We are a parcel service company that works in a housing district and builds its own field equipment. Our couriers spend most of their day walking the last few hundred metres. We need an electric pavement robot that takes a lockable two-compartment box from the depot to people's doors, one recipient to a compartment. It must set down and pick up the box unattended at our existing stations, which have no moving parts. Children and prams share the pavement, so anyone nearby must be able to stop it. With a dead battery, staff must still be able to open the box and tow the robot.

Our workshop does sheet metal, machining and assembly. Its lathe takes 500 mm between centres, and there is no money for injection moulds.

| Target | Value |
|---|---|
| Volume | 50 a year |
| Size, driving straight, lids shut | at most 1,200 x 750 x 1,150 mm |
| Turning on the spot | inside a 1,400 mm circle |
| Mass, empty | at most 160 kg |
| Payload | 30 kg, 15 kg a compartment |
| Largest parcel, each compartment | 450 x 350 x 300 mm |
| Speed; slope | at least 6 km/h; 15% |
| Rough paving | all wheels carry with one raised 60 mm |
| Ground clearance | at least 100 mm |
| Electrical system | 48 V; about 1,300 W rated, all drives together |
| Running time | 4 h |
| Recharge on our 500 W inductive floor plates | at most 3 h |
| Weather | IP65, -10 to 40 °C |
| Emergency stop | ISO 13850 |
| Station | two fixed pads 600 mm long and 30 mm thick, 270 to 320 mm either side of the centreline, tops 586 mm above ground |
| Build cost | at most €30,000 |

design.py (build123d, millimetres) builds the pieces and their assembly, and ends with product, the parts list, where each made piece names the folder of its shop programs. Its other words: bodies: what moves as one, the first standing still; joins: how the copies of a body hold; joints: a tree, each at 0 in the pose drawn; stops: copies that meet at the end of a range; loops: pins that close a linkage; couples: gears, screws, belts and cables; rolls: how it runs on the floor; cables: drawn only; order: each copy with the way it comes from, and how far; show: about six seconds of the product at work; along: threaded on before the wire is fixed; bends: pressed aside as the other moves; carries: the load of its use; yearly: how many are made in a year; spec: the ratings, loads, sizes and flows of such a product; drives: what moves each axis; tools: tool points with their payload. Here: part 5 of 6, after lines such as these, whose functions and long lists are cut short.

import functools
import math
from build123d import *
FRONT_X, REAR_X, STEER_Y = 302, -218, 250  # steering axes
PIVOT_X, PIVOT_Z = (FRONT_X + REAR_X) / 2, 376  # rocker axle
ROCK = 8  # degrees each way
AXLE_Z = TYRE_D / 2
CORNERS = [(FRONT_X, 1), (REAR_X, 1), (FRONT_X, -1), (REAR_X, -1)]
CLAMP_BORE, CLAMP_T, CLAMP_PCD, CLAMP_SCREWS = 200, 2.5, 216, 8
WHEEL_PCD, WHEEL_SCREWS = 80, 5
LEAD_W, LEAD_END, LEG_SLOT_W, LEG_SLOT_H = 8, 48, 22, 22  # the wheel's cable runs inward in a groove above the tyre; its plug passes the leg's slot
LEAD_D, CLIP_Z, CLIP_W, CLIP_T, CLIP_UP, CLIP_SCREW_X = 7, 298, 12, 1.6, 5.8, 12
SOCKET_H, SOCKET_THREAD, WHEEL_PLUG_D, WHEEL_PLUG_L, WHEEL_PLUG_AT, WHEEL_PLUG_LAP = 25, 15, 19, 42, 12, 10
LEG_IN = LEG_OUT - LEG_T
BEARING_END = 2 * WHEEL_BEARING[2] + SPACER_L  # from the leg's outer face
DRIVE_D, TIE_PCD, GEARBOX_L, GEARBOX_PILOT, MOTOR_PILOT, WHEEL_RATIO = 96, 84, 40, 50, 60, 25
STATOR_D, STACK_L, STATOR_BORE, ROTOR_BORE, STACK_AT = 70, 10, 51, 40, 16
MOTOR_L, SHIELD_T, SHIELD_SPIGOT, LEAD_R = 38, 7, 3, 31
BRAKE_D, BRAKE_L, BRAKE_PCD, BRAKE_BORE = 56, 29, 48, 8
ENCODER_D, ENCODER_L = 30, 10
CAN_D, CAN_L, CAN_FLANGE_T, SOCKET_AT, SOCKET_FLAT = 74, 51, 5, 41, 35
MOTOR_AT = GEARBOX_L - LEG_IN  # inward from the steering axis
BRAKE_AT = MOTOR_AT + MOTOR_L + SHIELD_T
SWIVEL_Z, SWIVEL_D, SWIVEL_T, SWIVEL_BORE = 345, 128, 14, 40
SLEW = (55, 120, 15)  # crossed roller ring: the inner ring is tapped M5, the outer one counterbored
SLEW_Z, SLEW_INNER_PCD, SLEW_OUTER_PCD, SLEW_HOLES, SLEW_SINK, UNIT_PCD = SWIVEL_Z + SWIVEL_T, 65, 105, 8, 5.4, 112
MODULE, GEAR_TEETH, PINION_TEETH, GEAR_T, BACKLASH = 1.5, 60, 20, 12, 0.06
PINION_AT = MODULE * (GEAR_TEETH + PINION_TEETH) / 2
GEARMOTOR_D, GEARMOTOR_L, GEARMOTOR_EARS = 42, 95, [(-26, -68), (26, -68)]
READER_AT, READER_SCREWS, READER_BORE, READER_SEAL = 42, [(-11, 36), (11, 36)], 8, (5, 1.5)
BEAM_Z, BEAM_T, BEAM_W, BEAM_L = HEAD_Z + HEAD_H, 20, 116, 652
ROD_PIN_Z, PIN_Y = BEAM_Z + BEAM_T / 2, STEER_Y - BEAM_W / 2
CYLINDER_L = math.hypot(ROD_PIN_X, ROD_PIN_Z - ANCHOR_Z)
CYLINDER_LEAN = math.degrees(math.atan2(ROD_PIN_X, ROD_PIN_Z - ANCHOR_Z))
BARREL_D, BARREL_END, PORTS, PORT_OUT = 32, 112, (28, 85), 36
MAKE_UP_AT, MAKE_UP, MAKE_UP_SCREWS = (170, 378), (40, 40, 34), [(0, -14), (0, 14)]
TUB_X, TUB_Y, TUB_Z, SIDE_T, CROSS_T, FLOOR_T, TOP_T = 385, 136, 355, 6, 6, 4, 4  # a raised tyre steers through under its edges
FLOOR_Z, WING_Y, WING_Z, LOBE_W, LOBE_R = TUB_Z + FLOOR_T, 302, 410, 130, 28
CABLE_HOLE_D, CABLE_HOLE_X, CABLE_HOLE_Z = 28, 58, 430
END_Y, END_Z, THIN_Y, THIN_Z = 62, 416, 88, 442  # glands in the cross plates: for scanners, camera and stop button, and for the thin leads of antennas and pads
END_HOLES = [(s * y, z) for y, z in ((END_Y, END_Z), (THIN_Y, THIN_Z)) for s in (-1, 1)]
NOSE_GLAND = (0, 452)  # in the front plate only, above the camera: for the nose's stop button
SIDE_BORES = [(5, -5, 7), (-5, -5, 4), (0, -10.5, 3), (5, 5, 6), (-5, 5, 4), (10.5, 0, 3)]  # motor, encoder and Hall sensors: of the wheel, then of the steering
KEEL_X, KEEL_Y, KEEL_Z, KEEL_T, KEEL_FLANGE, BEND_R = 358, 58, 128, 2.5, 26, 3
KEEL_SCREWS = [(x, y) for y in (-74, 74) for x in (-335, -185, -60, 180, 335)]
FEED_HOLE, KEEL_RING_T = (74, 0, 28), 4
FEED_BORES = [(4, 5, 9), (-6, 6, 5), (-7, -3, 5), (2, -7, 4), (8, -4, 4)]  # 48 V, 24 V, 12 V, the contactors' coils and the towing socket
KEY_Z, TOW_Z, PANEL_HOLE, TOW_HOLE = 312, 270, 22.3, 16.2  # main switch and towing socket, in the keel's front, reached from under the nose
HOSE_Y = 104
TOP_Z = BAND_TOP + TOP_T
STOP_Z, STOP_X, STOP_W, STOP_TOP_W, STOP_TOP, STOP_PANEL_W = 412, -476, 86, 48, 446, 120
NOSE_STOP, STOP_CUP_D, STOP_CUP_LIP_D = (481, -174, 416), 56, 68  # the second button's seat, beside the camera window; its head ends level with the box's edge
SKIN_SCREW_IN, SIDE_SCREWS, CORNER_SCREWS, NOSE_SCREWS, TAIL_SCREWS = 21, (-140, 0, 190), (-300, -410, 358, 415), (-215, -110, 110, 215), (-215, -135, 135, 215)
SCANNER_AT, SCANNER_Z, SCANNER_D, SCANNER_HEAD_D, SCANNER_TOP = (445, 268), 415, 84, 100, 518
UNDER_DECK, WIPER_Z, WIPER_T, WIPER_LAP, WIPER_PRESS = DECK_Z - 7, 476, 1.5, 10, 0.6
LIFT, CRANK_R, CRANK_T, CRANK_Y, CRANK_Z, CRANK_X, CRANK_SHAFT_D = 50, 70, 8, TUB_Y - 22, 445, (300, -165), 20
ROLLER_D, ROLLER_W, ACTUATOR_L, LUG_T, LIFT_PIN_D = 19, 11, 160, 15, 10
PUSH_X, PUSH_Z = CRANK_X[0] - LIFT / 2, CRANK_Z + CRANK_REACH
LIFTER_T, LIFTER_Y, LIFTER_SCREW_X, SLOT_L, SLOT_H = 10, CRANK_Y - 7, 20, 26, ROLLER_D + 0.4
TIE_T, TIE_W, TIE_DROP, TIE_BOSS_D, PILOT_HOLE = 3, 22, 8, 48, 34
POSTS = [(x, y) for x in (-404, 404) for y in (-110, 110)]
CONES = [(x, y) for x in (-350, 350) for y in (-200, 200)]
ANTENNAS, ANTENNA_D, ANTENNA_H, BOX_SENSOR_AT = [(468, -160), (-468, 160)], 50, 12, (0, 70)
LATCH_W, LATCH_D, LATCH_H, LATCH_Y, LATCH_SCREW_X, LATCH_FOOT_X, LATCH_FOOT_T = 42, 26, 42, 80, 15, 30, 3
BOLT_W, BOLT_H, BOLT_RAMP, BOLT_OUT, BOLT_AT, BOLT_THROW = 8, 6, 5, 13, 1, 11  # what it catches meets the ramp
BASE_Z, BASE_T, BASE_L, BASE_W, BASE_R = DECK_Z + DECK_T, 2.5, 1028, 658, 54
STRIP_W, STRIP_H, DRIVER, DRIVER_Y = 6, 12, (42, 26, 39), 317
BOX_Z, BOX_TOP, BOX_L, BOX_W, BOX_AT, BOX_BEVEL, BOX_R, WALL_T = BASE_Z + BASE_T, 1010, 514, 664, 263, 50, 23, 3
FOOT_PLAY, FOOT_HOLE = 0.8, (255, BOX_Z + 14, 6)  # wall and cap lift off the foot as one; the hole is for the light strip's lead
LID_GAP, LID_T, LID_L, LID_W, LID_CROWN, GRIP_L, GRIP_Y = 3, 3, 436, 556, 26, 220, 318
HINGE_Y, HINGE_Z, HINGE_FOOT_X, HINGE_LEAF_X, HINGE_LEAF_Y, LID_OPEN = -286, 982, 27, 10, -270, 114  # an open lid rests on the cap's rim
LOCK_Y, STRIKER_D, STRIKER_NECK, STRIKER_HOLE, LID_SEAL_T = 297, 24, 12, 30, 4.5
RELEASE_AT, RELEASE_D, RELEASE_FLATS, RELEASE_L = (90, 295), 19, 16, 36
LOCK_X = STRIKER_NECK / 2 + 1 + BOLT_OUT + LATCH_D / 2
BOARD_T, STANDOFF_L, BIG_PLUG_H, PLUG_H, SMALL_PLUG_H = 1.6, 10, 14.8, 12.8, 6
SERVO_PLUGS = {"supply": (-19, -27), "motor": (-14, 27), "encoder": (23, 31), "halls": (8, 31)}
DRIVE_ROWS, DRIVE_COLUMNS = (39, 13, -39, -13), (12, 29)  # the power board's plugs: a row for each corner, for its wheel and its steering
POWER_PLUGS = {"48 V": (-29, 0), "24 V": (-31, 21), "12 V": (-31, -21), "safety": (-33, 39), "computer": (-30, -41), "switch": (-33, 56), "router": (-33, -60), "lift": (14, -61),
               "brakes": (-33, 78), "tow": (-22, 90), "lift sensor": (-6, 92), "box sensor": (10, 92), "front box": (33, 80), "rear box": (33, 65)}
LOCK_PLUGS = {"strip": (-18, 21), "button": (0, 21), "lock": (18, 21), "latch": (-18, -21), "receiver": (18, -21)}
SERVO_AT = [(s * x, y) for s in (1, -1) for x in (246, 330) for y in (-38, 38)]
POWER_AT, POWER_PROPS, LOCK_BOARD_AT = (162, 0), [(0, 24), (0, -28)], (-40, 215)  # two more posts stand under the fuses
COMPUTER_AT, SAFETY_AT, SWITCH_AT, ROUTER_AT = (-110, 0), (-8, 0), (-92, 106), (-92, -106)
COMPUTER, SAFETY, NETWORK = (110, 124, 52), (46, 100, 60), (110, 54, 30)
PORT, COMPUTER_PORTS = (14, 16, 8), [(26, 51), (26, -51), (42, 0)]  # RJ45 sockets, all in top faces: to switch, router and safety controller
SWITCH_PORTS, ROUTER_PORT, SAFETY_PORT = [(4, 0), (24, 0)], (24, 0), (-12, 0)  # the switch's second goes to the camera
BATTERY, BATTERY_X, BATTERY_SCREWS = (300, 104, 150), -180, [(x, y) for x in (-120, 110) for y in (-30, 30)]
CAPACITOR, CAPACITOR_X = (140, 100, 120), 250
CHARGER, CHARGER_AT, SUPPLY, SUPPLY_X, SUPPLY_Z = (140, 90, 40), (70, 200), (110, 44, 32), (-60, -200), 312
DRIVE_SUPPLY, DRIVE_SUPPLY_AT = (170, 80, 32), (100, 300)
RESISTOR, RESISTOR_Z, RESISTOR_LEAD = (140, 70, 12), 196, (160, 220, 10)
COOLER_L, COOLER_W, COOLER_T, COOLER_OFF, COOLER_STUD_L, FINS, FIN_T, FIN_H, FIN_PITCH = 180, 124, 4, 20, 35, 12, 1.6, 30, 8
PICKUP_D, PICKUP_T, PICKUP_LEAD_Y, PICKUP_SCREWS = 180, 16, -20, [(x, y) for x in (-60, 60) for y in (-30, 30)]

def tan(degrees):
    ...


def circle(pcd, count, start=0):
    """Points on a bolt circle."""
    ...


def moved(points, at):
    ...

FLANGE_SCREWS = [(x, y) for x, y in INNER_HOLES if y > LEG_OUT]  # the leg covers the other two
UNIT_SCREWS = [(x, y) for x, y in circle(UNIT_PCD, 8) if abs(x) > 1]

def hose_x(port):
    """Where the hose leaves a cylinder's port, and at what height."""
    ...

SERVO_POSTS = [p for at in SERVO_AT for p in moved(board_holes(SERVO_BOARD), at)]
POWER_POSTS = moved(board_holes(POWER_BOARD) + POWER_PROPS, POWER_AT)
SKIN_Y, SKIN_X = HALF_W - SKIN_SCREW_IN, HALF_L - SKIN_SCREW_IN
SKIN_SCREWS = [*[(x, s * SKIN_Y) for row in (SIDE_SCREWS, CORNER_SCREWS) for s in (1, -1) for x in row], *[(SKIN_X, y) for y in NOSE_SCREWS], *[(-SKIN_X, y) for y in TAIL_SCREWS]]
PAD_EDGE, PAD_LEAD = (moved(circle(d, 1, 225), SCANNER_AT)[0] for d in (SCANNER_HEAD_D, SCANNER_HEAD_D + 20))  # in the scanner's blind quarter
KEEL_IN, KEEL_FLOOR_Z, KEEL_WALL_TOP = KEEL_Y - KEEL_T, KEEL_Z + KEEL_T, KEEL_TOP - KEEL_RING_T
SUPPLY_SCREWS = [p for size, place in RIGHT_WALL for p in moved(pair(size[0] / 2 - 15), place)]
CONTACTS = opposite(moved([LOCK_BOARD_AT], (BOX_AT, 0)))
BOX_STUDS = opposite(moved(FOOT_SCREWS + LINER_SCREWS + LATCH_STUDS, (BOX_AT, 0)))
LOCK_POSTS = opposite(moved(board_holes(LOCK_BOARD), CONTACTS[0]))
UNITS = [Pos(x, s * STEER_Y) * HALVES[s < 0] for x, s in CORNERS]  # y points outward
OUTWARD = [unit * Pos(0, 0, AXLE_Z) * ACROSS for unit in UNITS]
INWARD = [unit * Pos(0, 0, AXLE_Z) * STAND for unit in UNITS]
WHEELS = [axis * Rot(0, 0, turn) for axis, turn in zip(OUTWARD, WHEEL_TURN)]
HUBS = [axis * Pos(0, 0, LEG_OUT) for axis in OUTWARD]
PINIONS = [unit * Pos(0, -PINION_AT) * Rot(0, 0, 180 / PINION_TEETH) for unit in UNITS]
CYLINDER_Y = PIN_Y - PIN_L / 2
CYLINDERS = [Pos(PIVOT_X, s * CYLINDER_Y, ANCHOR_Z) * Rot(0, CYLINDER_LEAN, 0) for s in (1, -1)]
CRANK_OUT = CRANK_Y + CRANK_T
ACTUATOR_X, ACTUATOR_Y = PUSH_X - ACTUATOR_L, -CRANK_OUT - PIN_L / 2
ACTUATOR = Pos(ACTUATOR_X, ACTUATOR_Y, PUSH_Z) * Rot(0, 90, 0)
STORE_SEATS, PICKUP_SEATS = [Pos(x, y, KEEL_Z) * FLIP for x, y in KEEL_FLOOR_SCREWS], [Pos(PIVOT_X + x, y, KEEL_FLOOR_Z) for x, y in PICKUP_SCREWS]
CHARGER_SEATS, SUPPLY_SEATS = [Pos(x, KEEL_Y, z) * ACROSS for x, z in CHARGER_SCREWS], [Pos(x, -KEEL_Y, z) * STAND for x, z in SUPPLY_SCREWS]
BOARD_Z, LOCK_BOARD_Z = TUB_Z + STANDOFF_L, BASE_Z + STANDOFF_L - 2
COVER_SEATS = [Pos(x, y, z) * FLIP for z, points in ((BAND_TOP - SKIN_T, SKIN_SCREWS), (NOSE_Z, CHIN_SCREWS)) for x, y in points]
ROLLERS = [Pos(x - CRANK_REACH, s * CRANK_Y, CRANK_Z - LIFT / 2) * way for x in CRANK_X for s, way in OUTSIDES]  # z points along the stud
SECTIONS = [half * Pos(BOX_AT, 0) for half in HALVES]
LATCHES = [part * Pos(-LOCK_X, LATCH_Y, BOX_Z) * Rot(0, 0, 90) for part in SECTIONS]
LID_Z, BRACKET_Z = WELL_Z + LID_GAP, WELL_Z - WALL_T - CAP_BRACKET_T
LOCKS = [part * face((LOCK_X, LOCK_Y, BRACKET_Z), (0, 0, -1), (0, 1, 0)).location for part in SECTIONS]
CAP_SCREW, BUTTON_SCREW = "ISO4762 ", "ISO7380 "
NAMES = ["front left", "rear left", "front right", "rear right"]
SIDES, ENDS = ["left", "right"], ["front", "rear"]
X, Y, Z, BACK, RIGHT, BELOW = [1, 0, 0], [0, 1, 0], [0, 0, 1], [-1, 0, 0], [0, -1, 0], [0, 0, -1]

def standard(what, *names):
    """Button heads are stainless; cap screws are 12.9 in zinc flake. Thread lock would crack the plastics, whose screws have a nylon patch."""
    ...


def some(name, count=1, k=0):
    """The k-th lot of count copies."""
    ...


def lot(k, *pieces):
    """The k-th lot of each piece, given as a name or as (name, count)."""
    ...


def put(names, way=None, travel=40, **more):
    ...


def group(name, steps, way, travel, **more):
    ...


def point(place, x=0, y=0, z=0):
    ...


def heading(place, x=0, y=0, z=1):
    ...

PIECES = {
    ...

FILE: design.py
    **standard("STUD M5x15", "Box stud", "Apron stud", "Striker stud"), **standard("ISO7040 M5", "Foot lock nut", "Liner lock nut", "Latch lock nut", "Apron lock nut"), **standard(BUTTON_SCREW + "M5x8", "Bracket screw, thread lock", "Clip screw, thread lock"),
    **standard(BUTTON_SCREW + "M5x10", "Store screw, thread lock", "Pickup screw, thread lock", "Charger screw, thread lock", "Supply screw, thread lock", "Sensor screw, thread lock", "Stay screw, thread lock", "Guard screw, thread lock", "Liner screw, nylon patch"),
    **standard(BUTTON_SCREW + "M5x12", "Keel screw, thread lock", "Lifter tie screw, thread lock"), **standard(BUTTON_SCREW + "M5x16", "Lifter screw, thread lock"),
    **standard(BUTTON_SCREW + "M6x12", "Deck pin screw, thread lock"), **standard(BUTTON_SCREW + "M6x16", "Cone screw, nylon patch"), **standard(BUTTON_SCREW + "M8x12", "Wheel screw, thread lock"),
    **standard(BUTTON_SCREW + "M8x16", "Post screw, thread lock", "Stop screw, thread lock"),
}

BODIES, JOINS, JOINTS, COUPLES, LOOPS, DRIVES, STOPS = {"frame": []}, [], [], [], [], [], []


def join(how, first, second):
    """Joins the copies in pairs; a single copy is joined to all the others."""
    count = max(len(first), len(second))
    JOINS.extend([a, b, how] for a, b in zip(first * (count // len(first)), second * (count // len(second))))


def joint(name, kind, parent, members, place, axis, **more):
    BODIES[name] = members
    JOINTS.append({"name": name, "type": kind, "on": parent, "moves": name, "at": place, "axis": axis, **more})


# Frame, keel, deck and cranks are TIG-welded, the frame in a jig with mandrels through its axle and crank seats.
# Fairings, windows, box walls and seals are bonded with polyurethane, the axle with epoxy; stators,
# rotors and encoders with retaining compound. The faces of each drive's housings, and each steering motor's, close on flange sealant
for plate in lot(0, ("Side plate", 2), "Front plate", "Rear plate"):
    join("weld", [plate], lot(0, "Floor", "Top plate"))
for plate in lot(0, "Front plate", "Rear plate"):
    join("weld", [plate], some("Side plate", 2))
join("weld", lot(0, ("Coaming", 2), "Actuator lug"), some("Top plate"))
join("weld", some("Anchor arm", 2), some("Side plate", 2))
join("weld", lot(0, "Left keel side", "Right keel side", "Keel flange"), some("Keel floor"))
join("weld", lot(0, "Left keel side", "Right keel side"), some("Keel flange"))
join("weld", some("Deck skirt", 2), some("Deck"))
join("weld", lot(0, "Coaming", "Deck skirt"), lot(1, "Coaming", "Deck skirt"))
join("press", lot(0, ("Clinch nut", len(KEEL_SCREWS)), ("Standoff", len(SERVO_POSTS + POWER_POSTS))), some("Floor"))
join("press", some("Crank bush", 4), some("Side plate", 2))
join("press", some("Post seal", 4), some("Guide sleeve", 4))
join("press", some("Apron stud", 2), some("Keel floor"))
join("press", lot(0, ("Box standoff", len(LOCK_POSTS)), ("Box stud", len(BOX_STUDS))), some("Box base"))
join("glue", some("Rocker axle"), some("Side plate", 2))
join("snap", some("Side grommet", 4), [plate for plate in some("Side plate", 2) for _ in ENDS])
join("snap", lot(0, "Feed grommet", ("Drain valve", 2)), some("Floor"))
join("snap", some("Keel vent"), some("Left keel side"))
join("glue", some("Deck seal"), some("Deck skirt", 2))
join("glue", some("Hood gasket", 4), some("Top plate"))  # self-adhesive
join("glue", some("Sensing pad", 2), some("Laser scanner", 2))
join("snap", some("Pad grommet", 2), some("Top plate"))
join("glue", lot(0, "Box sensor", ("Contact block", 2)), some("Deck"))
join("glue", lot(0, "Light strip", ("Strip driver", 2)), some("Box base"))
join("glue", lot(0, "Camera window", "Stop cup", "Stop panel"), lot(0, "Nose cover", "Nose cover", "Tail cover"))
for n, side in enumerate(SIDES):
    join("glue", lot(0, f"Front {side} fairing", f"Rear {side} fairing"), lot(0, f"Front {side} corner cover", f"Rear {side} corner cover"))
    join("glue", lot(n, "Side fairing") + some(f"{side.capitalize()} arch brush"), lot(0, f"{side.capitalize()} side cover", f"Front {side} fairing"))
    join("press", some("Sink stud", 4, n), some(f"{side.capitalize()} keel side"))
    join("snap", lot(n, "Resistor grommet"), some(f"{side.capitalize()} keel side"))

for n, side in enumerate(SIDES):
    rocker, y = f"{side} rocker", (1, -1)[n]
    heads = ["Steering bearing outer ring", "Steering encoder head", ("Encoder screw, thread lock", 2), "Steering housing", "Steering motor", ("Steering motor screw, thread lock", 2), "Slip ring stator", ("Slip ring screw, thread lock", 3),
             "Encoder O-ring", "Slip ring O-ring", ("Ring screw, thread lock", SLEW_HOLES), ("Unit screw, thread lock", len(UNIT_SCREWS))]
    joint(rocker, "hinge", "frame", lot(n, "Rocker beam", ("Buffer", 2), "Pivot block", ("Pivot block screw, thread lock", 4), ("Beam pin", 2), ("Rocker bush", 2), "Rod pin, thread lock") + lot(2 * n, *heads) + lot(2 * n + 1, *heads),
          [PIVOT_X, y * STEER_Y, PIVOT_Z], Y, range=[-ROCK, ROCK], holds_by="load")
    joint(f"{side} cylinder", "hinge", "frame", lot(n, "Cylinder barrel"), point(CYLINDERS[n]), Y)
    joint(f"{side} piston", "slide", f"{side} cylinder", lot(n, "Cylinder rod"), point(CYLINDERS[n], z=BARREL_END), heading(CYLINDERS[n]))
    LOOPS.append({"between": [f"{side} piston", rocker], "at": point(CYLINDERS[n], z=CYLINDER_L), "axis": Y})
    STOPS += [{"joint": rocker, "at": angle, "between": [buffer, "Top plate-1"]} for angle, buffer in zip((-ROCK, ROCK), some("Buffer", 2, n))]
    join("press", some("Rocker bush", 2, n), lot(n, "Pivot block"))
    for piece in ("Pivot block", "Rocker beam"):
        join("press", some("Beam pin", 2, n), lot(n, piece))
# One hose joins the two piston sides and one the two rod sides, so that each piston goes in as far as the other comes out. Each circuit
# is shut, with a spring accumulator of 50 bar a cm3 and no valve that could leave an offset: filled level at 15 C, to 62 bar on the piston sides and 80 on the rod sides,
# the two springs centre the body with 390 N m a degree. 30 K either way move 0.7 cm3 and pitch it 0.16 degrees, which comes back; with one section laden
# that is 3 at the box's ends, of 6.5 over a station's pads. The inertial unit checks the level at each charge
COUPLES.append({"follows": "right piston", "drive": "left piston", "ratio": -1, "cable": True})

for k, name in enumerate(NAMES):
    steering, wheel, rocker = f"{name} steering", f"{name} wheel", f"{SIDES[k // 2]} rocker"
    joint(steering, "hinge", rocker, lot(k, "Carrier leg", "Hub housing", ("Hub housing screw, thread lock", 4), ("Wheel bearing outer ring", 2), "Bore circlip", "Shaft seal", "Gearbox housing", "Motor housing",
                                        "Wheel motor stator", ("Motor bearing outer ring", 2), "Wave washer", "End shield", "Brake body", ("Brake screw, thread lock", 3), "Motor encoder", "Drive cover", ("Tie screw, thread lock", 4),
                                        "Drive socket", "Drive plug", "Cable clip", "Clip screw, thread lock", "Swivel flange", ("Leg screw, thread lock", 4), "V-ring", ("Flange screw, thread lock", len(FLANGE_SCREWS)), "Steering bearing inner ring",
                                        "Steering gear", ("Gear screw, thread lock", SLEW_HOLES), "Steering encoder ring", "Slip ring rotor"),
          point(UNITS[k], z=SLEW_Z + SLEW[2] / 2), Z)
    joint(f"{name} pinion", "hinge", rocker, lot(k, "Steering motor shaft", "Pinion key", "Steering pinion", "Set screw, thread lock"), point(PINIONS[k], z=BEAM_Z), Z)
    joint(wheel, "hinge", steering, lot(k, "Tyre", "Rim", "Clamp ring", ("Clamp ring screw, nylon patch", CLAMP_SCREWS), ("Wheel screw, thread lock", WHEEL_SCREWS), "Wheel cover", "Wheel inset", ("Cover standoff", 3), ("Wheel cover screw, nylon patch", 3), "Wheel hub", "Wheel key", "Shaft circlip", "Bearing spacer",
                                        ("Wheel bearing inner ring", 2), "Gearbox output"), point(HUBS[k], z=BEARING_END / 2), Y)
    joint(f"{name} rotor", "hinge", steering, lot(k, "Rotor shaft", "Wheel motor rotor", "Rotor key", "Brake key", ("Motor bearing inner ring", 2), "Brake disc", "Encoder magnet", "Gearbox input"),
          point(INWARD[k], z=MOTOR_AT + STACK_AT), Y)
    COUPLES.append({"follows": f"{name} pinion", "drive": steering, "ratio": -GEAR_TEETH / PINION_TEETH, "between": lot(k, "Steering pinion", "Steering gear")})
    COUPLES.append({"follows": f"{name} rotor", "drive": wheel, "ratio": WHEEL_RATIO, "between": lot(k, "Gearbox input", "Gearbox output"), "unit": True})
    DRIVES.append({"joint": steering, "by": lot(k, "Steering motor", "Steering motor shaft"), "rated": 20, "peak": 40, "speed": 170})
    DRIVES.append({"joint": wheel, "by": lot(k, "Wheel motor stator", "Wheel motor rotor"), "rated": 17, "peak": 49, "speed": 720, "brake": True})
    join("glue", lot(k, "Wheel inset", "Wheel motor stator", "Wheel motor rotor", "Motor encoder"), lot(k, "Wheel cover", "Motor housing", "Rotor shaft", "Brake body"))
    join("glue", lot(k, "Encoder magnet", "Steering encoder ring", "Slip ring rotor"), lot(k, "Rotor shaft", "Steering gear", "Swivel flange"))
    join("press", lot(k, ("Wheel bearing outer ring", 2), "Shaft seal"), lot(k, "Hub housing"))
    join("press", lot(k, ("Wheel bearing inner ring", 2)), lot(k, "Wheel hub"))
    join("press", lot(k, ("Motor bearing inner ring", 2)), lot(k, "Rotor shaft"))
    join("press", lot(k, "V-ring"), lot(k, "Swivel flange"))  # the V-ring is stretched on
    join("press", lot(k, ("Cover standoff", 3), "Tyre"), lot(k, "Rim"))
    join("snap", lot(k, "Shaft circlip", "Bore circlip"), lot(k, "Wheel hub", "Hub housing"))

joint("actuator swing", "hinge", "frame", some("Lift actuator"), point(ACTUATOR), Y)
joint("lift", "slide", "actuator swing", some("Lift actuator rod"), point(ACTUATOR, z=ACTUATOR_L - 26), X, range=[0, LIFT])
for n, end in enumerate(ENDS):
    joint(f"{end} crank", "hinge", "frame", lot(n, "Crank shaft", ("Crank", 2), ("Crank pin, thread lock", 2), ("Cam follower", 2), ("Follower washer", 2), ("Follower nut, thread lock", 2), "Tie rod pin", "Pin nut")
          + ["Actuator pin, thread lock-2", "Pin nut-3"] * (1 - n), [CRANK_X[n], 0, CRANK_Z], Y)
    join("weld", some("Crank", 2, n), lot(n, "Crank shaft"))
joint("tie rod", "hinge", "front crank", some("Tie rod"), [PUSH_X, CRANK_OUT + 5, PUSH_Z], Y)
LOOPS.append({"between": ["lift", "front crank"], "at": point(ACTUATOR, z=ACTUATOR_L), "axis": Y})
LOOPS.append({"between": ["tie rod", "rear crank"], "at": [CRANK_X[1] - LIFT / 2, CRANK_OUT + 5, PUSH_Z], "axis": Y})
DRIVES.append({"joint": "lift", "by": lot(0, "Lift actuator", "Lift actuator rod"), "rated": 1000, "peak": 1500, "speed": 12})
joint("deck", "slide", "frame", lot(0, "Deck", ("Deck skirt", 2), "Deck seal", ("Lifter", 4), ("Lifter screw, thread lock", 8), ("Guide post", 4), ("Post screw, thread lock", 4), ("Stop washer", 4), ("Stop screw, thread lock", 4),
                                    "Lifter tie", ("Lifter tie screw, thread lock", 4), ("Locating cone", 6), ("Cone screw, nylon patch", 6), ("Deck pin", 2), ("Deck pin screw, thread lock", 2), ("Contact block", 2), "Box sensor"),
      [*POSTS[0], TOP_Z], Z, range=[0, LIFT])
LOOPS.append({"between": ["deck", "front crank"], "type": "slot", "along": X, "at": point(ROLLERS[0], z=LIFTER_Y - CRANK_Y), "axis": Y})
joint("box", "slide", "deck", lot(0, "Box base", "Light strip", ("Strip driver", 2), ("Box standoff", 8), ("Lock board", 2), ("Lock board screw, thread lock", 8), ("Contact seal", 2), ("Box latch", 2), ("Latch lock nut", 4),
                                  ("Box foot", 2), ("Foot grommet", 2), ("Box stud", len(BOX_STUDS)), ("Foot lock nut", 8), ("Liner", 2), ("Liner lock nut", 8), ("Liner screw, nylon patch", 8), "Front box wall", "Rear box wall",
                                  ("Box window", 4), "Push button", "Push button nut", ("Box cap", 2), ("Lock bracket", 2), ("Hinge bracket", 2), ("Bracket clinch nut", 8), ("Lid seal", 2), ("Lid lock", 2),
                                  ("Release lock", 2), ("Release lock nut", 2), ("Satellite receiver", 2), ("Lock screw, nylon patch", 4), ("Hinge foot", 6), ("Hinge foot screw, nylon patch", 12)),
      [*CONES[0], BASE_Z], Z, range=[0, LIFT], comes_out=True, holds_by="load", after={f"{end} latch": BOLT_THROW for end in ENDS})
STOPS.append({"joint": "box", "at": 0, "between": lot(0, "Box base", "Deck")})
for n, end in enumerate(ENDS):
    wall = some(f"{end.capitalize()} box wall")
    joint(f"{end} latch", "slide", "box", lot(n, "Box latch bolt"), point(LATCHES[n], z=BOLT_AT + BOLT_H / 2), heading(LATCHES[n], 0, 1, 0), range=[0, BOLT_THROW])
    joint(f"{end} lock", "slide", "box", lot(n, "Lid lock bolt"), point(LOCKS[n], z=BOLT_AT + BOLT_H / 2), heading(LOCKS[n], 0, 1, 0), range=[0, BOLT_THROW])
    joint(f"{end} lid", "hinge", "box", lot(n, "Lid", ("Hinge leaf", 3), ("Hinge leaf screw, nylon patch", 6), "Striker", "Striker plate", "Striker stud"), point(SECTIONS[n], 0, HINGE_Y, HINGE_Z), heading(SECTIONS[n], 1, 0, 0),
          range=[0, LID_OPEN], after={f"{end} lock": BOLT_THROW}, holds_by=[f"Hinge foot-{3 * n + 1}", f"Hinge leaf-{3 * n + 1}"])
    DRIVES.append({"joint": f"{end} latch", "by": lot(n, "Box latch", "Box latch bolt"), "rated": 30, "peak": 45, "speed": 25})
    DRIVES.append({"joint": f"{end} lock", "by": lot(n, "Lid lock", "Lid lock bolt"), "rated": 30, "peak": 45, "speed": 25})
    STOPS.append({"joint": f"{end} lid", "at": LID_OPEN, "between": lot(n, "Lid", "Box cap")})
    join("glue", lot(n, "Box cap", ("Box window", 2)), wall)
    join("glue", lot(n, "Lid seal", "Striker plate", "Contact seal", "Satellite receiver"), lot(n, "Box cap", "Lid", "Lock board", "Box cap"))
    join("press", lot(n, ("Bracket clinch nut", 4), "Striker stud"), 2 * lot(n, "Lock bracket") + 2 * lot(n, "Hinge bracket") + lot(n, "Striker plate"))
    join("snap", lot(n, "Foot grommet"), lot(n, "Box foot"))


def unit_steps(k):
    """One steer-drive unit, built down from its housing. The crimped leads of motor, brake and encoder come out through the cover's hole, and click into the socket once it is screwed in.
    The slip ring comes with the plug on its lead, which goes ahead of it down the pivot and through the leg's slot."""
    out, inward, name = heading(OUTWARD[k]), heading(INWARD[k]), NAMES[k]
    wheel_bearings, motor_bearings = ([[f"{kind} bearing {ring} ring-{2 * k + n}" for ring in ("inner", "outer")] for n in (1, 2)] for kind in ("Wheel", "Motor"))
    rotor = [put(lot(k, "Rotor shaft")), put(lot(k, "Wheel motor rotor"), inward, 75), put(motor_bearings[0], out, 30), put(motor_bearings[1], inward, 55),
             put(lot(k, "Rotor key", "Brake key"), heading(INWARD[k], 1, 0, 0), 25)]
    motor = [put(lot(k, "Motor housing")), put(lot(k, "Wheel motor stator"), inward, 35), put(lot(k, "Wave washer"), inward, 45), *group(f"{name} rotor", rotor, inward, 60), put(lot(k, "End shield"), inward, 55),
             put(lot(k, "Brake body", "Brake disc"), inward, 45), put(lot(k, ("Brake screw, thread lock", 3)), inward), put(lot(k, "Motor encoder", "Encoder magnet"), inward, 15)]
    bearing = [put(lot(k, "Steering bearing inner ring", "Steering bearing outer ring")), put(lot(k, "Steering gear"), Z, 10), put(lot(k, ("Gear screw, thread lock", SLEW_HOLES)), Z), put(lot(k, "Steering encoder ring"), Z, 10)]
    leg = [put(lot(k, "Carrier leg")), put(lot(k, "Swivel flange"), Z, 10), put(lot(k, ("Leg screw, thread lock", 4)), Z), put(lot(k, "V-ring"), Z, 15)]
    return [put(lot(k, "Steering housing")), put(lot(k, "Steering encoder head", "Encoder O-ring"), BELOW, 50), put(lot(k, ("Encoder screw, thread lock", 2)), BELOW, 45),
            *group(f"{name} bearing", bearing, BELOW, 35), put(lot(k, ("Ring screw, thread lock", SLEW_HOLES)), BELOW), *group(f"{name} leg", leg, BELOW, 10), put(lot(k, ("Flange screw, thread lock", len(FLANGE_SCREWS))), BELOW),
            put(lot(k, "Hub housing"), out, 15), put(lot(k, ("Hub housing screw, thread lock", 4)), out, 85),
            put(wheel_bearings[0], out, 75), put(lot(k, "Bearing spacer"), out, 60), put(wheel_bearings[1], out, 30), put(lot(k, "Bore circlip"), out, 20), put(lot(k, "Shaft seal"), out, 10),
            *group(f"{name} hub", [put(lot(k, "Wheel hub")), put(lot(k, "Wheel key"), heading(WHEELS[k], 1, 0, 0), 45)], out, 110), put(lot(k, "Shaft circlip"), inward),
            put(lot(k, "Gearbox housing", "Gearbox output", "Gearbox input"), inward, 35), *group(f"{name} motor", motor, inward, 20),
            put(lot(k, "Drive cover"), inward, 45), put(lot(k, ("Tie screw, thread lock", 4)), inward, 150), put(lot(k, "Drive socket"), Z, 25),
            put(lot(k, "Slip ring stator", "Slip ring rotor", "Slip ring O-ring"), Z, 70), put(lot(k, ("Slip ring screw, thread lock", 3)), Z),
            put(lot(k, "Drive plug"), out, 15), put(lot(k, "Cable clip"), inward, 45), put(lot(k, "Clip screw, thread lock"), inward, 50)]


def rocker_steps(n):
    out, inward = ((Y, RIGHT), (RIGHT, Y))[n]
    bushes = some("Rocker bush", 2, n)
    steps = [put(lot(n, "Rocker beam")), put(lot(n, "Pivot block"), BELOW, 10), put(lot(n, ("Beam pin", 2)), Z), put(lot(n, ("Pivot block screw, thread lock", 4)), Z),
             put(bushes[:1], out), put(bushes[1:], inward)]
    for k in (2 * n, 2 * n + 1):
        steps += [*group(f"{NAMES[k]} unit", unit_steps(k), BELOW, 35), put(lot(k, ("Unit screw, thread lock", len(UNIT_SCREWS))), Z, 70)]
    return steps + [put(lot(n, ("Buffer", 2)), Z, 25), put(lot(n, "Cylinder barrel", "Cylinder rod"), inward), put(lot(n, "Rod pin, thread lock"), inward, 55)]


def hood_steps(n):
    """Cap, lid, lock and wall of one section, which go over its liner as one."""
    end, out, inward = ENDS[n], heading(SECTIONS[n], 0, 1, 0), heading(SECTIONS[n], 0, -1, 0)
    lid = [put(lot(n, "Lid")), *[put([f"Hinge foot-{h}", f"Hinge leaf-{h}"], Z, 30) for h in range(3 * n + 1, 3 * n + 4)], put(lot(n, ("Hinge leaf screw, nylon patch", 6)), BELOW, 20),
           *group(f"{end} striker plate", [put(lot(n, "Striker plate")), put(lot(n, "Striker stud"), Z, 20)], Z, 45), put(lot(n, "Striker"), BELOW, 15)]
    brackets = [group(f"{end} {name}", [put(lot(n, name)), put(some("Bracket clinch nut", 2, 2 * n + k), way, 60)], BELOW, 120) for k, (name, way) in enumerate((("Lock bracket", out), ("Hinge bracket", inward)))]
    wall = [put(some(f"{end.capitalize()} box wall")), put(some("Box window", 2, n), (BACK, X)[n], 20)] + [put(some("Push button"), Y, 30), put(some("Push button nut"), RIGHT, 30)] * (1 - n)
    return [put(lot(n, "Box cap")), put(lot(n, "Lid seal"), Z, 45), put(lot(n, "Satellite receiver"), BELOW, 120),
            *brackets[0], put(lot(n, "Lid lock", "Lid lock bolt"), BELOW, 110), put(lot(n, ("Lock screw, nylon patch", 2)), Z, 55),
            *group(f"{end} lid", lid, Z, 70, aside={f"Lid lock bolt-{n + 1}": heading(LOCKS[n], 0, BOLT_THROW, 0)}), *brackets[1], put(lot(n, ("Hinge foot screw, nylon patch", 6)), BELOW, 120),
            *group(f"{end} wall", wall, BELOW, 60)]


def box_steps():
    """The leads are plugged into the lock boards before the liners go in, and into lock, receiver and button while the hood is held over them."""
    steps = [put(some("Box base")), put(lot(0, ("Box standoff", 8), ("Box stud", len(BOX_STUDS))), BELOW, 20), put(some("Light strip"), BELOW, 20),
             put(some("Lock board", 2), Z, 10), put(some("Lock board screw, thread lock", 8), Z, 15), put(some("Contact seal", 2), BELOW, 25),
             *[put(lot(n, "Box latch", "Box latch bolt"), Z, 20) for n in (0, 1)], put(some("Latch lock nut", 4), Z, 50), put(some("Release lock", 2), BELOW, 50), put(some("Release lock nut", 2), Z, 50),
             *[step for n, end in enumerate(ENDS) for step in group(f"{end} foot", [put(lot(n, "Box foot")), put(lot(n, "Foot grommet"), (BACK, X)[n], 15)], Z, 50)],
             put(some("Foot lock nut", 8), Z, 130), put(some("Strip driver", 2), Z, 130), put(some("Liner", 2), Z, 130), put(some("Liner lock nut", 8), Z, 420)]
    for n, end in enumerate(ENDS):
        opened = {copy: heading(SECTIONS[n], 0, -LID_W, LID_W / 2) for copy in BODIES[f"{end} lid"]}
        steps += [*group(f"{end} hood", hood_steps(n), Z, 340),
                  *[put(some("Liner screw, nylon patch", 2, 2 * n + k), path=[heading(SECTIONS[n], 0, 50 * s, 0), [0, 0, 100]], aside=opened) for k, s in enumerate((-1, 1))]]
    return steps


def each(name, ways, travel=40, count=1):
    """One step for each lot of copies, with its own way in."""
    return [put(some(name, count, n), way, travel) for n, way in enumerate(ways)]


BONDED = some("Bonded seal", len(STORE_SEATS + PICKUP_SEATS + CHARGER_SEATS + SUPPLY_SEATS))
KEEL_STEPS = [put(some("Keel floor")), *group("left keel side", [put(some("Left keel side")), put(some("Sink stud", 4), RIGHT)], Y, 40),
              *group("right keel side", [put(some("Right keel side")), put(some("Sink stud", 4, 1), Y)], RIGHT, 40),
              put(some("Keel flange"), Z), put(some("Apron stud", 2), X, 20), put(some("Keel vent"), Y), *each("Resistor grommet", (Y, RIGHT)),
              put(some("Towing socket"), X, 20), put(some("Towing socket nut"), BACK, 20),
              *group("pickup", [put(some("Charging pickup")), put(some("Pickup O-ring"), Z, 10)], BELOW, 10), put(BONDED[6:10], Z, 240), put(some("Pickup screw, thread lock", 4), Z, 240),
              put(lot(0, "Battery", "Capacitor bank"), Z, 230), put(BONDED[:6], BELOW), put(some("Store screw, thread lock", 6), BELOW),
              put(some("Charge controller"), Z, 210), put(BONDED[10:12], Y, 50), put(some("Charger screw, thread lock", 2), Y, 50),
              put(lot(0, "Drive supply", "Safety supply", "Logic supply"), Z, 100), put(BONDED[12:], RIGHT, 50), put(some("Supply screw, thread lock", len(SUPPLY_SCREWS)), RIGHT, 50),
              put(some("Main switch"), X, 50), put(some("Main switch nut"), BACK, 50), *each("Sink spacer", (Y, RIGHT), 40, 4),
              *[step for n, (out, inward) in enumerate(((Y, RIGHT), (RIGHT, Y))) for step in group(f"{SIDES[n]} resistor", [
                  put(lot(n, "Heat sink")), put(lot(n, "Brake resistor"), inward, 20), put(lot(n, ("Resistor screw, thread lock", 2)), inward, 20)], out, 40)],
              *each("Guard spacer, thread lock", (Y, RIGHT), 40, 4),
              *[put(some(f"{side.capitalize()} resistor guard"), out, 70) for side, out in zip(SIDES, (Y, RIGHT))], *each("Guard screw, thread lock", (Y, RIGHT), 40, 4),
              put(some("Keel gasket"), Z, 10), put(some("Keel spacer", len(KEEL_SCREWS)), Z, 10)]
DECK_STEPS = [put(some("Deck")), *each("Deck skirt", (BELOW, BELOW), 10), put(some("Deck seal"), BELOW, 20), put(some("Guide post", 4), BELOW, 120), put(some("Post screw, thread lock", 4), Z, 20),
              put(lot(0, ("Locating cone", 4), ("Deck pin", 2)), Z, 20), put(some("Locating cone", 2, 2), BELOW, 150), put(some("Cone screw, nylon patch", 2, 2), Z, 40),
              put(lot(0, ("Cone screw, nylon patch", 4), ("Deck pin screw, thread lock", 2), ("Contact block", 2), "Box sensor"), BELOW, 150)]
AT_SIDES = 2 * len(SIDE_SCREWS)
BEHIND_NOSE = [SKIN_SCREWS.index((SKIN_X, y)) for y in NOSE_SCREWS[1:-1]]
COVER_WASHERS, COVER_BOLTS = some("Cover washer", len(COVER_SEATS)), some("Cover screw, nylon patch", len(COVER_SEATS))
TAIL_STEPS = [put(some("Tail cover")), put(some("Stop panel"), X), put(lot(0, "Emergency stop body", "Emergency stop head"), BACK, 90), put(some("Emergency stop nut"), X, 50)]
CHASSIS_STEPS = [
    put(some("Floor")), *each("Side plate", (Y, RIGHT)), put(some("Front plate"), X), put(some("Rear plate"), BACK), *each("Anchor arm", (Y, RIGHT)), put(some("Top plate"), Z), put(some("Actuator lug"), Z), *each("Coaming", (Z, Z), 80),
    put(some("Clinch nut", len(KEEL_SCREWS)), Z, 200), put(some("Standoff", len(SERVO_POSTS + POWER_POSTS)), BELOW, 130),
    *each("Side grommet", (Y, RIGHT), 180, 2), put(lot(0, "Feed grommet", ("Hose grommet", 4), ("Drain valve", 2), ("Pad grommet", 2)), Z, 200),
    put(some("Breather"), BACK, 150), put(some("Breather nut"), path=[[30, 0, 0], [0, 0, 170]]), put(some("Antenna", 2), Z, 90), put(some("Antenna nut", 2), BELOW, 120),
    put(some("Rocker axle"), Y, 620), *group("keel", KEEL_STEPS, BELOW, 130), put(some("Keel screw, thread lock", len(KEEL_SCREWS)), BELOW, 260),
    put(lot(0, ("Servo board", 8), "Power board"), Z, 190), put(some("Board screw, thread lock", len(SERVO_POSTS + POWER_POSTS)), Z, 190),
    put(lot(0, "Navigation computer", "Safety controller", "Ethernet switch", "Radio router"), Z, 190), put(some("Module screw, nylon patch", 8), Z, 200),
    *[put(some("Sensor gland", len(END_HOLES), n), path=[[60 * s, 0, 0], [0, 0, 150]]) for n, s in enumerate((-1, 1))],
    put(some("Sensor gland", 1, 2 * len(END_HOLES)), path=[[-60, 0, 0], [0, 0, 150]]),
    *each("Sensor bracket", (X, BACK, X), 120), *each("Bracket screw, thread lock", (X, BACK, X), 120, 2), put(some("Laser scanner", 2), Z, 140), put(some("Sensing pad", 2), Z),
    put(some("Camera module"), X, 90), put(some("Sensor screw, thread lock", 6), BELOW),
    *[step for n, end in enumerate(ENDS) for step in group(f"{end} crank", [
        put(lot(n, "Crank shaft")), put([f"Crank-{2 * n + 1}"], Y, 20), put([f"Crank-{2 * n + 2}"], RIGHT, 20), put([f"Cam follower-{2 * n + 1}"], RIGHT, 25), put([f"Cam follower-{2 * n + 2}"], Y, 25),
        *[put([f"{name}-{2 * n + k + 1}"], way, 20) for name in ("Follower washer", "Follower nut, thread lock") for k, way in enumerate((Y, RIGHT))]], Z, 140)],
    *each("Crank bush", (Y, RIGHT) * 2, 180), *each("Crank pin, thread lock", (Y, RIGHT) * 2, 190), put(some("Tie rod"), Z, 50), put(some("Tie rod pin", 2), Y), put(some("Pin nut", 2), RIGHT, 20),
    put(lot(0, "Lift actuator", "Lift actuator rod"), Z, 60), *each("Actuator pin, thread lock", (Y, RIGHT)), put(["Pin nut-3"], Y, 20), *each("Axle spacer", (Y, RIGHT), 180),
    *each("Oil make-up unit", (Y, RIGHT), 180), *each("Make-up screw, thread lock", (Y, RIGHT), 180, 2),

    *group("left rocker", rocker_steps(0), Y, 280), *group("right rocker", rocker_steps(1), RIGHT, 280),
    *each("Axle cap", (Y, RIGHT)), *each("Axle screw, thread lock", (Y, RIGHT), 50), *each("Anchor pin, thread lock", (Y, RIGHT), 190),
    *[step for k, name in enumerate(NAMES) for step in group(f"{name} steering motor", [
        put(lot(k, "Steering motor", "Steering motor shaft")), put(lot(k, "Pinion key"), heading(PINIONS[k], 1, 0, 0), 30),
        put(lot(k, "Steering pinion"), BELOW, 30), put(lot(k, "Set screw, thread lock"), heading(PINIONS[k], 1, 0, 0), 30)], Z, 180)],
    put(some("Steering motor screw, thread lock", 8), Z, 160), put(some("Hood gasket", 4), Z, 80),
    *[put(lot(k, "Motor hood"), path=[[0, 0, 26], [0, 8 * s, 0], [0, 0, 60]]) for k, (_, s) in enumerate(CORNERS)], put(some("Hood screw, nylon patch", 8), Z, 80),
    *group("cradle", [put(some("Lifter tie")), put(some("Lifter", 4)[::2], BELOW, 20), put(some("Lifter tie screw, thread lock", 4)[::2], Z, 20)], RIGHT, 20),
    put(some("Lifter", 4)[1::2], path=[[0, 20, 0], [0, 0, -TIE_DROP - 1], [-45, 0, 0], [0, 0, 170]]), put(some("Lifter tie screw, thread lock", 4)[1::2], Z, 20),
    *[step for k in range(len(POSTS)) for step in group(f"guide {k + 1}", [put(lot(k, "Guide sleeve")), put(lot(k, "Post seal"), BELOW, 10)], Z, 80)], put(some("Sleeve screw, nylon patch", 8), Z, 90),
    *group("deck", DECK_STEPS, Z, 140), put(some("Lifter screw, thread lock", 8), Z, 25), put(some("Stop washer", 4), BELOW), put(some("Stop screw, thread lock", 4), BELOW), put(some("Rear apron"), BACK, 150), put(some("Apron lock nut", 2), BACK, 170),
    *[put(some(f"{name.capitalize()} corner cover"), [math.copysign(1, x), s, 0], 150) for name, (x, s) in zip(NAMES, CORNERS)],
    put(some("Nose stay"), X, 130), put(some("Stay screw, thread lock", 4), X, 130), *group("nose", [put(some("Nose cover")), put(some("Camera window"), BACK), put(some("Stop cup"), BACK),
                    put(lot(1, "Emergency stop body", "Emergency stop head"), X, 90), put(lot(1, "Emergency stop nut"), BACK, 50)], X, 60), *group("tail", TAIL_STEPS, BACK, 100),
    *[step for pieces in (COVER_WASHERS, COVER_BOLTS) for step in (put([pieces[n] for n in BEHIND_NOSE], path=[[0, 0, -40], [-45, 0, 0], [0, 0, -300]]),
                                                                   put([piece for n, piece in enumerate(pieces) if n >= AT_SIDES and n not in BEHIND_NOSE], BELOW, 230))],
    *[put(some(f"Rear {side} fairing"), BELOW, 120) for side in SIDES],
    *[step for n, (side, out) in enumerate(zip(SIDES, (Y, RIGHT))) for step in [
        *group(f"{side} arch", [put(some(f"Front {side} fairing")), put(some(f"{side.capitalize()} arch brush"), [-1, -out[1], 0], 20)], BELOW, 200),
        *group(f"{side} side", [put(lot(n, "Side fairing")), put(some(f"{side.capitalize()} side cover"), out)], out, 40)]],
    put(COVER_WASHERS[:AT_SIDES], BELOW, 230), put(COVER_BOLTS[:AT_SIDES], BELOW, 230),
    *[step for k, name in enumerate(NAMES) for step in [
        *group(f"{name} wheel", [put(lot(k, "Rim")), put(lot(k, ("Cover standoff", 3)), heading(INWARD[k]), 90), put(lot(k, "Tyre"), heading(OUTWARD[k]), 90),
                                 put(lot(k, "Clamp ring"), heading(OUTWARD[k]), 20), put(lot(k, ("Clamp ring screw, nylon patch", CLAMP_SCREWS)), heading(OUTWARD[k]), 30)], heading(OUTWARD[k]), 110),
        put(lot(k, ("Wheel screw, thread lock", WHEEL_SCREWS)), heading(OUTWARD[k])),
        *group(f"{name} wheel cover", [put(lot(k, "Wheel cover")), put(lot(k, "Wheel inset"), heading(OUTWARD[k]), 10)], heading(OUTWARD[k]), 30), put(lot(k, ("Wheel cover screw, nylon patch", 3)), heading(OUTWARD[k]), 30)]],
]
# The box is built on a station, and the chassis takes it from below, as it does in service
ORDER = [*box_steps(), *group("chassis", CHASSIS_STEPS, BELOW, 60, aside={f"Box latch bolt-{n + 1}": heading(LATCHES[n], 0, BOLT_THROW, 0) for n in (0, 1)})]


def cable(d, *legs, finish="black rubber", bend=3.5):
    """A cable from corner to corner, bent at a radius of so many diameters; a body's name stands before the corners that it carries."""
    body, path = "frame", []
    for leg in legs:
        if isinstance(leg, str):
            body = leg
        else:
            path.append((body, Vector(*leg)))
    ways = [b - a for (_, a), (_, b) in zip(path, path[1:])]
    through = [(*path[0], ways[0])]
    for n, (body, p) in enumerate(path[1:-1]):
        before, after = ways[n], ways[n + 1]
        cut = min(bend * d * tan(before.get_angle(after) / 2), before.length * (0.49 if n else 0.98), after.length * (0.49 if n < len(ways) - 2 else 0.98))
        through += [(body, p - before.normalized() * cut, before), (body, p + after.normalized() * cut, after)] if cut > 0.5 else [(body, p, after)]
    through.append((*path[-1], ways[-1]))
    return {"d": d, "finish": finish, "through": [[body, [round(v, 2) for v in p], [round(v, 3) for v in way.normalized()]] for body, p, way in through]}


def rise(x, y, z, high=SMALL_PLUG_H):
    """From a plug on a board in the tub straight up to z."""
    return [(x, y, BOARD_Z + BOARD_T + high), (x, y, z)]


def power(plug, z, high=SMALL_PLUG_H):
    return rise(*moved([POWER_PLUGS[plug]], POWER_AT)[0], z, high)


def drive_cables(k):
    """Supply, motor, encoder and Hall leads of one corner's two servo boards, and the wheel's cable below the slip ring.
    A unit's leads end in keyed plugs on its boards, and come out with it when their split grommet is opened."""
    x, s = CORNERS[k]
    end, rocker, leg, cables = math.copysign(1, x), f"{SIDES[k // 2]} rocker", f"{NAMES[k]} steering", []
    top, reader, motor = BEAM_Z + BEAM_T, STEER_Y + READER_AT, STEER_Y - PINION_AT
    for n, board in enumerate((SERVO_AT[2], SERVO_AT[0])):
        plug = {name: (end * board[0] + s * u, s * (abs(board[1]) + v)) for name, (u, v) in SERVO_PLUGS.items()}
        lane = 404 + 7 * n + 19 * (end < 0)
        cables.append(cable(6, *rise(POWER_AT[0] + DRIVE_COLUMNS[n], DRIVE_ROWS[k], lane, PLUG_H), *rise(*plug["supply"], lane, PLUG_H)[::-1]))
        for name, high, lane, (across, up, d) in zip(("motor", "encoder", "halls"), (BIG_PLUG_H, SMALL_PLUG_H, SMALL_PLUG_H), (86, 56, (76, 100)[n]), SIDE_BORES[3 * n:]):
            hole, z = PIVOT_X + end * (CABLE_HOLE_X + across), CABLE_HOLE_Z + up
            start = [*rise(*plug[name], z - 6, high), (plug[name][0] - end * 50, s * lane, z - 6), (hole, s * lane, z), (hole, s * (TUB_Y + SIDE_T + 4), z), rocker]
            ends = {(0, "motor"): [(hole, s * PIN_Y, top + 5), (hole, s * 246, top + 5), (x - end * 19.5, s * 246, top + 4)],
                    (0, "encoder"): [(hole, s * PIN_Y, top + 5), (hole, s * 256, top + 5), (x - end * 19, s * 256, top + 4)],
                    (0, "halls"): [(hole, s * 165, z), (hole, s * 185, top + 4), (hole, s * 251.5, top + 4), (x - end * 20, s * 251.5, top + 4)],
                    (1, "motor"): [(hole, s * motor, z), (x - end * GEARMOTOR_D / 2, s * motor, top + 6)],
                    (1, "encoder"): [(hole, s * reader, z), (x - end * 60, s * reader, top + 8), (x, s * reader, top + 8), (x, s * reader, BEAM_Z + 4)],
                    (1, "halls"): [(hole, s * (motor + 8), z), (x - end * 19.5, s * (motor + 8), top + 6)]}
            cables.append(cable(d, *start, *ends[n, name]))
    tail, groove, mouth = WHEEL_PLUG_AT + WHEEL_PLUG_L - BRAKE_AT - SOCKET_AT, SWIVEL_Z + LEAD_W / 2, AXLE_Z + SOCKET_FLAT + SOCKET_H
    cables.append(cable(LEAD_D, leg, *[point(UNITS[k], 0, y, z) for y, z in ((-SWIVEL_BORE / 4, groove), (LEG_IN - CLIP_UP, groove), (LEG_IN - CLIP_UP, mouth), (tail, mouth))]))
    inside = lambda r, a, z: point(INWARD[k], *circle(2 * r, 1, a)[0], BRAKE_AT + z)
    for r, a in ((-1.1, -2), (-1.1, 2), (1.1, -2), (1.1, 2)):  # the three phases, 1 mm2 each, and the Hall lead
        way = [(25 + r, 85, SOCKET_AT - a / 2), (25 + r, 60, 31.2 - a / 4), (LEAD_R + r, 30, 31.2 - a / 4), (LEAD_R + r, a, 27 - a / 2), (LEAD_R + r, a, STACK_AT + STACK_L + 5 - MOTOR_L - SHIELD_T)]
        cables.append(cable(2, leg, *[inside(*p) for p in way]))
    cables.append(cable(2, leg, inside(25, 95, SOCKET_AT), inside(22, 135, 37), inside(22, 150, BRAKE_L)))
    cables.append(cable(2, leg, inside(25, 90, SOCKET_AT), inside(ENCODER_D / 2, 90, BRAKE_L + 7)))
    return cables


def deck_cable(plug, d, lane, *ends):
    """Up from a plug of the power board in a slack loop; then along the deck's underside."""
    low = [*power(plug, 452), (POWER_AT[0] + POWER_PLUGS[plug][0] - 30, lane, 456), (20, lane, 456)]
    return cable(d, *low, (20, lane, 500), "deck", (110, lane, 500), (110, lane, UNDER_DECK), (50, lane, UNDER_DECK), *ends)


def end_lead(end, side, start, lane, *outside, **more):
    """Up from a module's top, under a crank shaft and out through an upper gland. Its corners are given as for the front left one."""
    shaft = abs(CRANK_X[end < 0])
    way = [(70, lane, THIN_Z), (shaft - 50, 93, THIN_Z), (shaft - 15, 93, CRANK_Z - 15), (shaft + 15, 93, CRANK_Z - 15), (350, THIN_Y, THIN_Z), *outside]
    return cable(3, start, (*start[:2], THIN_Z), *[(end * x, end * side * y, z) for x, y, z in way], **more)


def patch_lead(*ports, top=465):
    """Up from a socket in one module's top, and down into another's."""
    (a, low), (b, high) = [((at[0] + port[0], at[1] + port[1]), FLOOR_Z + size[2] - PORT[2]) for size, at, port in ports]
    return cable(5, (*a, low), (*a, top), (*b, top), (*b, high), finish="green rubber")


def feed(bore, start, low, high, *ends, **more):
    """From a supply module's face, along the keel if it starts elsewhere, and up through the feed grommet."""
    x, y, d = FEED_HOLE[0] + FEED_BORES[bore][0], *FEED_BORES[bore][1:]
    along = [(x, SUPPLY_FACE, low)] if start is None else [(start, SUPPLY_FACE, low), (start, y, low)]
    return cable(d, *along, (x, y, low), (x, y, high), *ends, **more)


def hose(port):
    """Filled and bled with the frame held level."""
    x, z = hose_x(port)
    return cable(9, "left piston", (x, CYLINDER_Y - 5, z), "left cylinder", (x, CYLINDER_Y - 12, z), "frame", (x, HOSE_Y, z), (x, HOSE_Y, 392), (x, -HOSE_Y, 392), (x, -HOSE_Y, z),
                 "right cylinder", (x, 12 - CYLINDER_Y, z), "right piston", (x, 5 - CYLINDER_Y, z))


def make_up_hose(n):
    """From one side's make-up unit to that side's cylinder: the left one serves the piston sides, the right one the rod sides."""
    (x, z), s, lean = hose_x(PORTS[n]), (1, -1)[n], math.radians(CYLINDER_LEAN)
    out = lambda reach, y: (x + reach * math.cos(lean), s * y, z - reach * math.sin(lean))
    y = TUB_Y + SIDE_T + MAKE_UP[2] / 2
    end = (MAKE_UP_AT[0] - MAKE_UP[0] / 2, s * y, MAKE_UP_AT[1])
    return cable(4, f"{SIDES[n]} cylinder", out(6, CYLINDER_Y), out((34, 22)[n], CYLINDER_Y - 8), "frame", (end[0] - 16, end[1], end[2]), end)


def box_cable(n, plug, d, reach, *ends):
    """From a plug on a lock board's edge, level as far as y = reach."""
    x, y = moved([LOCK_PLUGS[plug]], LOCK_BOARD_AT)[0]
    z = LOCK_BOARD_Z + BOARD_T + 3
    return cable(d, "box", *[point(SECTIONS[n], *p) for p in ((x, y + math.copysign(4, reach - y), z), (x, reach, z), *ends)])


def release_cables(part):
    """From a key lock to the release levers of lid lock and box latch."""
    (x, y), top = RELEASE_AT, BASE_Z + RELEASE_L
    lid = [(x + 4, y, top), (x + 4, y, 700), (200, y, 700), (200, y + 8, 800), (LOCK_X, LOCK_Y + 10, 800), (LOCK_X, LOCK_Y + 10, LOCK_FOOT)]
    latch = [(x - 4, y, top), (x - 4, y, 650), (x - 70, y + 8, 650), (x - 70, y + 8, 576), (x - 70, LATCH_Y + 95, 576), (-LOCK_X, LATCH_Y + 40, 576), (-LOCK_X, LATCH_Y + LATCH_W / 2, 576)]
    return [cable(4, "box", *[point(part, *p) for p in way], bend=8) for way in (lid, latch)]


SUPPLY_FACE, BATTERY_END, BATTERY_TOP = SUPPLY[2] - KEEL_IN, BATTERY_X + BATTERY[0] / 2, KEEL_FLOOR_Z + BATTERY[2]
SAFETY_END, SAFETY_TOP, NETWORK_TOP = SAFETY_AT[0] + SAFETY[0] / 2, FLOOR_Z + SAFETY[2], FLOOR_Z + NETWORK[2]
LOCK_FOOT, BANK_TOP, RESISTOR_Y = BRACKET_Z - LATCH_H, KEEL_FLOOR_Z + CAPACITOR[2], KEEL_Y + COOLER_OFF - RESISTOR[2] / 3

# Rails. The main switch closes the battery's contactor: with its key drawn all of them are dead, and the drive supply has emptied the capacitor bank
#   48 V, 40 A (60 A peak): pickup > charge controller > battery > drive supply (two contactors in series) > power board, a 15 A fuse for each corner.
#      The capacitor bank hangs on the drive supply's store port. What braking returns to a full battery, 470 W down a 15% slope, goes to the two brake resistors, which take 630 W at 56 V
#   24 V, 10 A: battery > safety supply > power board > servo boards' logic, switch, and safety controller with scanners
#   brakes, 24 V 1.5 A: power board, 3 A fuse > the safety controller's two relays in series > power board > all four coils; no processor of a drive has a part in it.
#      For towing, 24 V from outside feeds this rail through the towing socket, a fuse and a diode
#   box, 24 V 2 A: power board, 3 A fuse, switched on by the box sensor only while a box lies on the deck > contact blocks > lock boards
#   12 V, 12 A: battery > logic supply > power board > computer and router
# Loads and inputs
#   wheel motor, 7 A (21 A peak), and its brake: outer servo board, 23 A plug, 7 mm cable to the slip ring (30 A), then the leg's cable to the plug on the drive cover.
#      Each wheel's board draws 12 A at most from the rail, so peak torque is there up to half of top speed
#   wheel encoder (SSI) and Hall sensors: the same board, a 4 mm and a 3 mm lead to the slip ring, then the leg's cable
#   steering motor, 2.5 A (5 A peak): inner servo board, 6 mm cable; its Hall sensors, 3 mm lead; steering encoder (SSI), 4 mm lead
#   lift actuator, 24 V 2 A: a bridge on the power board, from the 48 V rail at half duty; its potentiometer: the same board, 3 mm cable
#   lid locks, box latches, light strip, satellite receivers and push button: lock boards, on a CAN bus of their own from the computer's second port
#   sensing pads: safety controller, 3 mm leads; it drops the contactors, and so the lift, at once
#   stop buttons (two channels each) and scanners: safety controller. The motors brake first; at standstill, or after 0.6 s, it drops contactors and brakes (stop category 1)
#   camera (powered by the switch), router and safety controller: Ethernet to switch and computer; antennas: coaxial leads to the router. There is no fan
CABLES = [
    cable(6, (PIVOT_X, PICKUP_LEAD_Y, KEEL_Z), (PIVOT_X, PICKUP_LEAD_Y, CHARGER_AT[1]), (PIVOT_X, KEEL_IN - CHARGER[2], CHARGER_AT[1])),
    cable(7, (CHARGER_AT[0] - CHARGER[0] / 2, 35, 220), (BATTERY_END, 35, 220), finish="orange rubber"),
    cable(9, (230, -40, BANK_TOP), (230, -40, 295), (DRIVE_SUPPLY_AT[0] + DRIVE_SUPPLY[0] / 2, -40, 295), finish="orange rubber"),
    *[cable(5, *[(x, s * y, RESISTOR_LEAD[1]) for x, y in ((PIVOT_X + RESISTOR[0] / 2, RESISTOR_Y), (RESISTOR_LEAD[0], RESISTOR_Y), (RESISTOR_LEAD[0], 4))],
            (RESISTOR_LEAD[0], 4 * s, 280 + 4 * s), (RESISTOR_LEAD[0], SUPPLY_FACE, 280 + 4 * s), finish="orange rubber") for s in (1, -1)],
    cable(4, (KEEL_X - 45, 0, KEY_Z), (285, 0, KEY_Z), (240, 38, KEY_Z), (-70, 38, KEY_Z), (-70, 38, BATTERY_TOP)),
    cable(9, (BATTERY_END, 20, 260), (120, 20, 260), (120, 20, 325), (120, SUPPLY_FACE, 325), finish="orange rubber"),
    *[cable(6, (x + 15, 20, BATTERY_TOP), (x + 15, 20, SUPPLY_Z), (x + 15, SUPPLY_FACE, SUPPLY_Z)) for x in SUPPLY_X],
    feed(0, None, 295, 414, *power("48 V", 414, 14)[::-1], finish="orange rubber"),
    feed(1, SUPPLY_X[0] + 40, 326, 404, *power("24 V", 404, PLUG_H)[::-1]),
    feed(2, SUPPLY_X[1] + 40, 318, 404, *power("12 V", 404, PLUG_H)[::-1]),
    feed(3, None, 306, 402, (SAFETY_END, -7, 402), finish="yellow rubber"),
    cable(4, (KEEL_X - 15, 0, TOW_Z), (300, 0, TOW_Z), *[(x, FEED_BORES[4][1], z) for x, z in ((240, 338), (FEED_HOLE[0] + FEED_BORES[4][0], 338), (FEED_HOLE[0] + FEED_BORES[4][0], 426))],
          (100, 70, 426), *power("tow", 426, PLUG_H)[::-1]),
    cable(4, *power("brakes", 398, PLUG_H), (60, 30, 398), (SAFETY_END, 30, 398), finish="yellow rubber"),
    cable(5, *power("safety", 404), (SAFETY_END, POWER_PLUGS["safety"][1], 404)),
    cable(5, *power("computer", 402, PLUG_H), (40, -56, 402), (COMPUTER_AT[0] + COMPUTER[0] / 2, -56, 402)),
    *[cable(4, *power(name, 408), (-50, s * 95, 408), (-50, s * 95, NETWORK_TOP)) for name, s in (("switch", 1), ("router", -1))],
    *[patch_lead((COMPUTER, COMPUTER_AT, port), other) for port, other in zip(COMPUTER_PORTS, (
        (NETWORK, SWITCH_AT, SWITCH_PORTS[0]), (NETWORK, ROUTER_AT, ROUTER_PORT), (SAFETY, SAFETY_AT, SAFETY_PORT)))],
    cable(5, *[(*moved(SWITCH_PORTS, SWITCH_AT)[1], z) for z in (NETWORK_TOP - PORT[2], 446)], (0, 60, 446), (60, 0, 442), (220, -40, 442), (300, -END_Y, END_Z), (TUB_X + 12, -END_Y, END_Z), (SCANNER_AT[0] - 27, -52, END_Z), finish="green rubber"),
    *[cable(5, (SAFETY_AT[0], s * 40, SAFETY_TOP), (SAFETY_AT[0], s * 40, 436), *[(s * x, s * y, z) for x, y, z in (
        (130, 43, 430), (250, 45, 430), (330, END_Y, END_Z), (408, END_Y, END_Z), (SCANNER_AT[0], 130, 430), (SCANNER_AT[0], SCANNER_AT[1] - SCANNER_D / 2, 430))], finish="yellow rubber") for s in (1, -1)],
    cable(4, (SAFETY_AT[0], 20, SAFETY_TOP), (SAFETY_AT[0], 20, 434), (-130, 32, 430), (-250, 45, 430), (-330, END_Y, END_Z), (-417, END_Y, END_Z), (-417, 0, STOP_Z), (STOP_X + 47, 0, STOP_Z), finish="yellow rubber"),
    cable(4, (SAFETY_AT[0] + 12, 0, SAFETY_TOP), (SAFETY_AT[0] + 12, 0, 434), (270, 0, 430), (318, 0, 430), (350, *NOSE_GLAND), (421, *NOSE_GLAND),
          (421, NOSE_STOP[1], NOSE_GLAND[1]), (421, *NOSE_STOP[1:]), (NOSE_STOP[0] - 47, *NOSE_STOP[1:]), finish="yellow rubber"),
    cable(4, *power("lift", 450, PLUG_H), (90, -95, 490), (50, -125, 500), "actuator swing", (50, ACTUATOR_Y - 40, PUSH_Z), (ACTUATOR_X + 16, ACTUATOR_Y - 40, PUSH_Z)),
    cable(3, *power("lift sensor", 446), (120, 60, 446), (120, -60, 446), (80, -95, 494), (42, -125, 507), "actuator swing", (42, ACTUATOR_Y - 40, PUSH_Z + 7), (ACTUATOR_X + 16, ACTUATOR_Y - 40, PUSH_Z + 7)),
    *[end_lead(s, -1, (-44, -106 + 4 * s, NETWORK_TOP), 106 if s > 0 else -90, (440, THIN_Y, THIN_Z), *[(ANTENNAS[0][0], -ANTENNAS[0][1], z) for z in (THIN_Z, TOP_Z - 12)]) for s in (1, -1)],
    *[end_lead(s, 1, (SAFETY_AT[0] + 12, 30 * s, SAFETY_TOP), 34, (430, THIN_Y, THIN_Z), (430, 150, THIN_Z), (*PAD_LEAD, THIN_Z), (*PAD_LEAD, SCANNER_TOP + 3), (*PAD_EDGE, SCANNER_TOP + 3), finish="yellow rubber") for s in (1, -1)],
    deck_cable("box sensor", 3, 26, (BOX_SENSOR_AT[0], 26, UNDER_DECK), (BOX_SENSOR_AT[0], BOX_SENSOR_AT[1] - 10, UNDER_DECK)),
    deck_cable("front box", 4, 46, (20, 46, UNDER_DECK), (20, 90, UNDER_DECK), (150, 90, UNDER_DECK), (CONTACTS[0][0] - 9.5, CONTACTS[0][1] - 13, UNDER_DECK + 2)),
    deck_cable("rear box", 4, -26, (-150, -26, UNDER_DECK), (-150, -140, UNDER_DECK + 2), (CONTACTS[1][0] + 9.5, CONTACTS[1][1] + 13, UNDER_DECK + 2)),
    *[box_cable(n, "lock", 4, 284, (-22, 284, 640), (190, 284, 640), (190, 284, 760), (LOCK_X, LOCK_Y - 8, 760), (LOCK_X, LOCK_Y - 8, LOCK_FOOT)) for n in (0, 1)],  # slack, to lift the hood
    *[box_cable(n, "latch", 4, 165, (-LOCK_X, 120, 585), (-LOCK_X, LATCH_Y + LATCH_W / 2, 585)) for n in (0, 1)],
    *[box_cable(n, "strip", 3, 283, (-228, 283, FOOT_HOLE[1]), (-228, *FOOT_HOLE[:2]), (-BOX_AT, *FOOT_HOLE[:2]), (-BOX_AT, DRIVER_Y - DRIVER[1] / 2, FOOT_HOLE[1])) for n in (0, 1)],
    *[cable(2.5, "box", (0, s * (BASE_W / 2 - 3), BOX_Z), (0, s * (BASE_W / 2 - 3), BASE_Z)) for s in (1, -1)],  # straight down into the light strip
    *[line for part in SECTIONS for line in release_cables(part)],
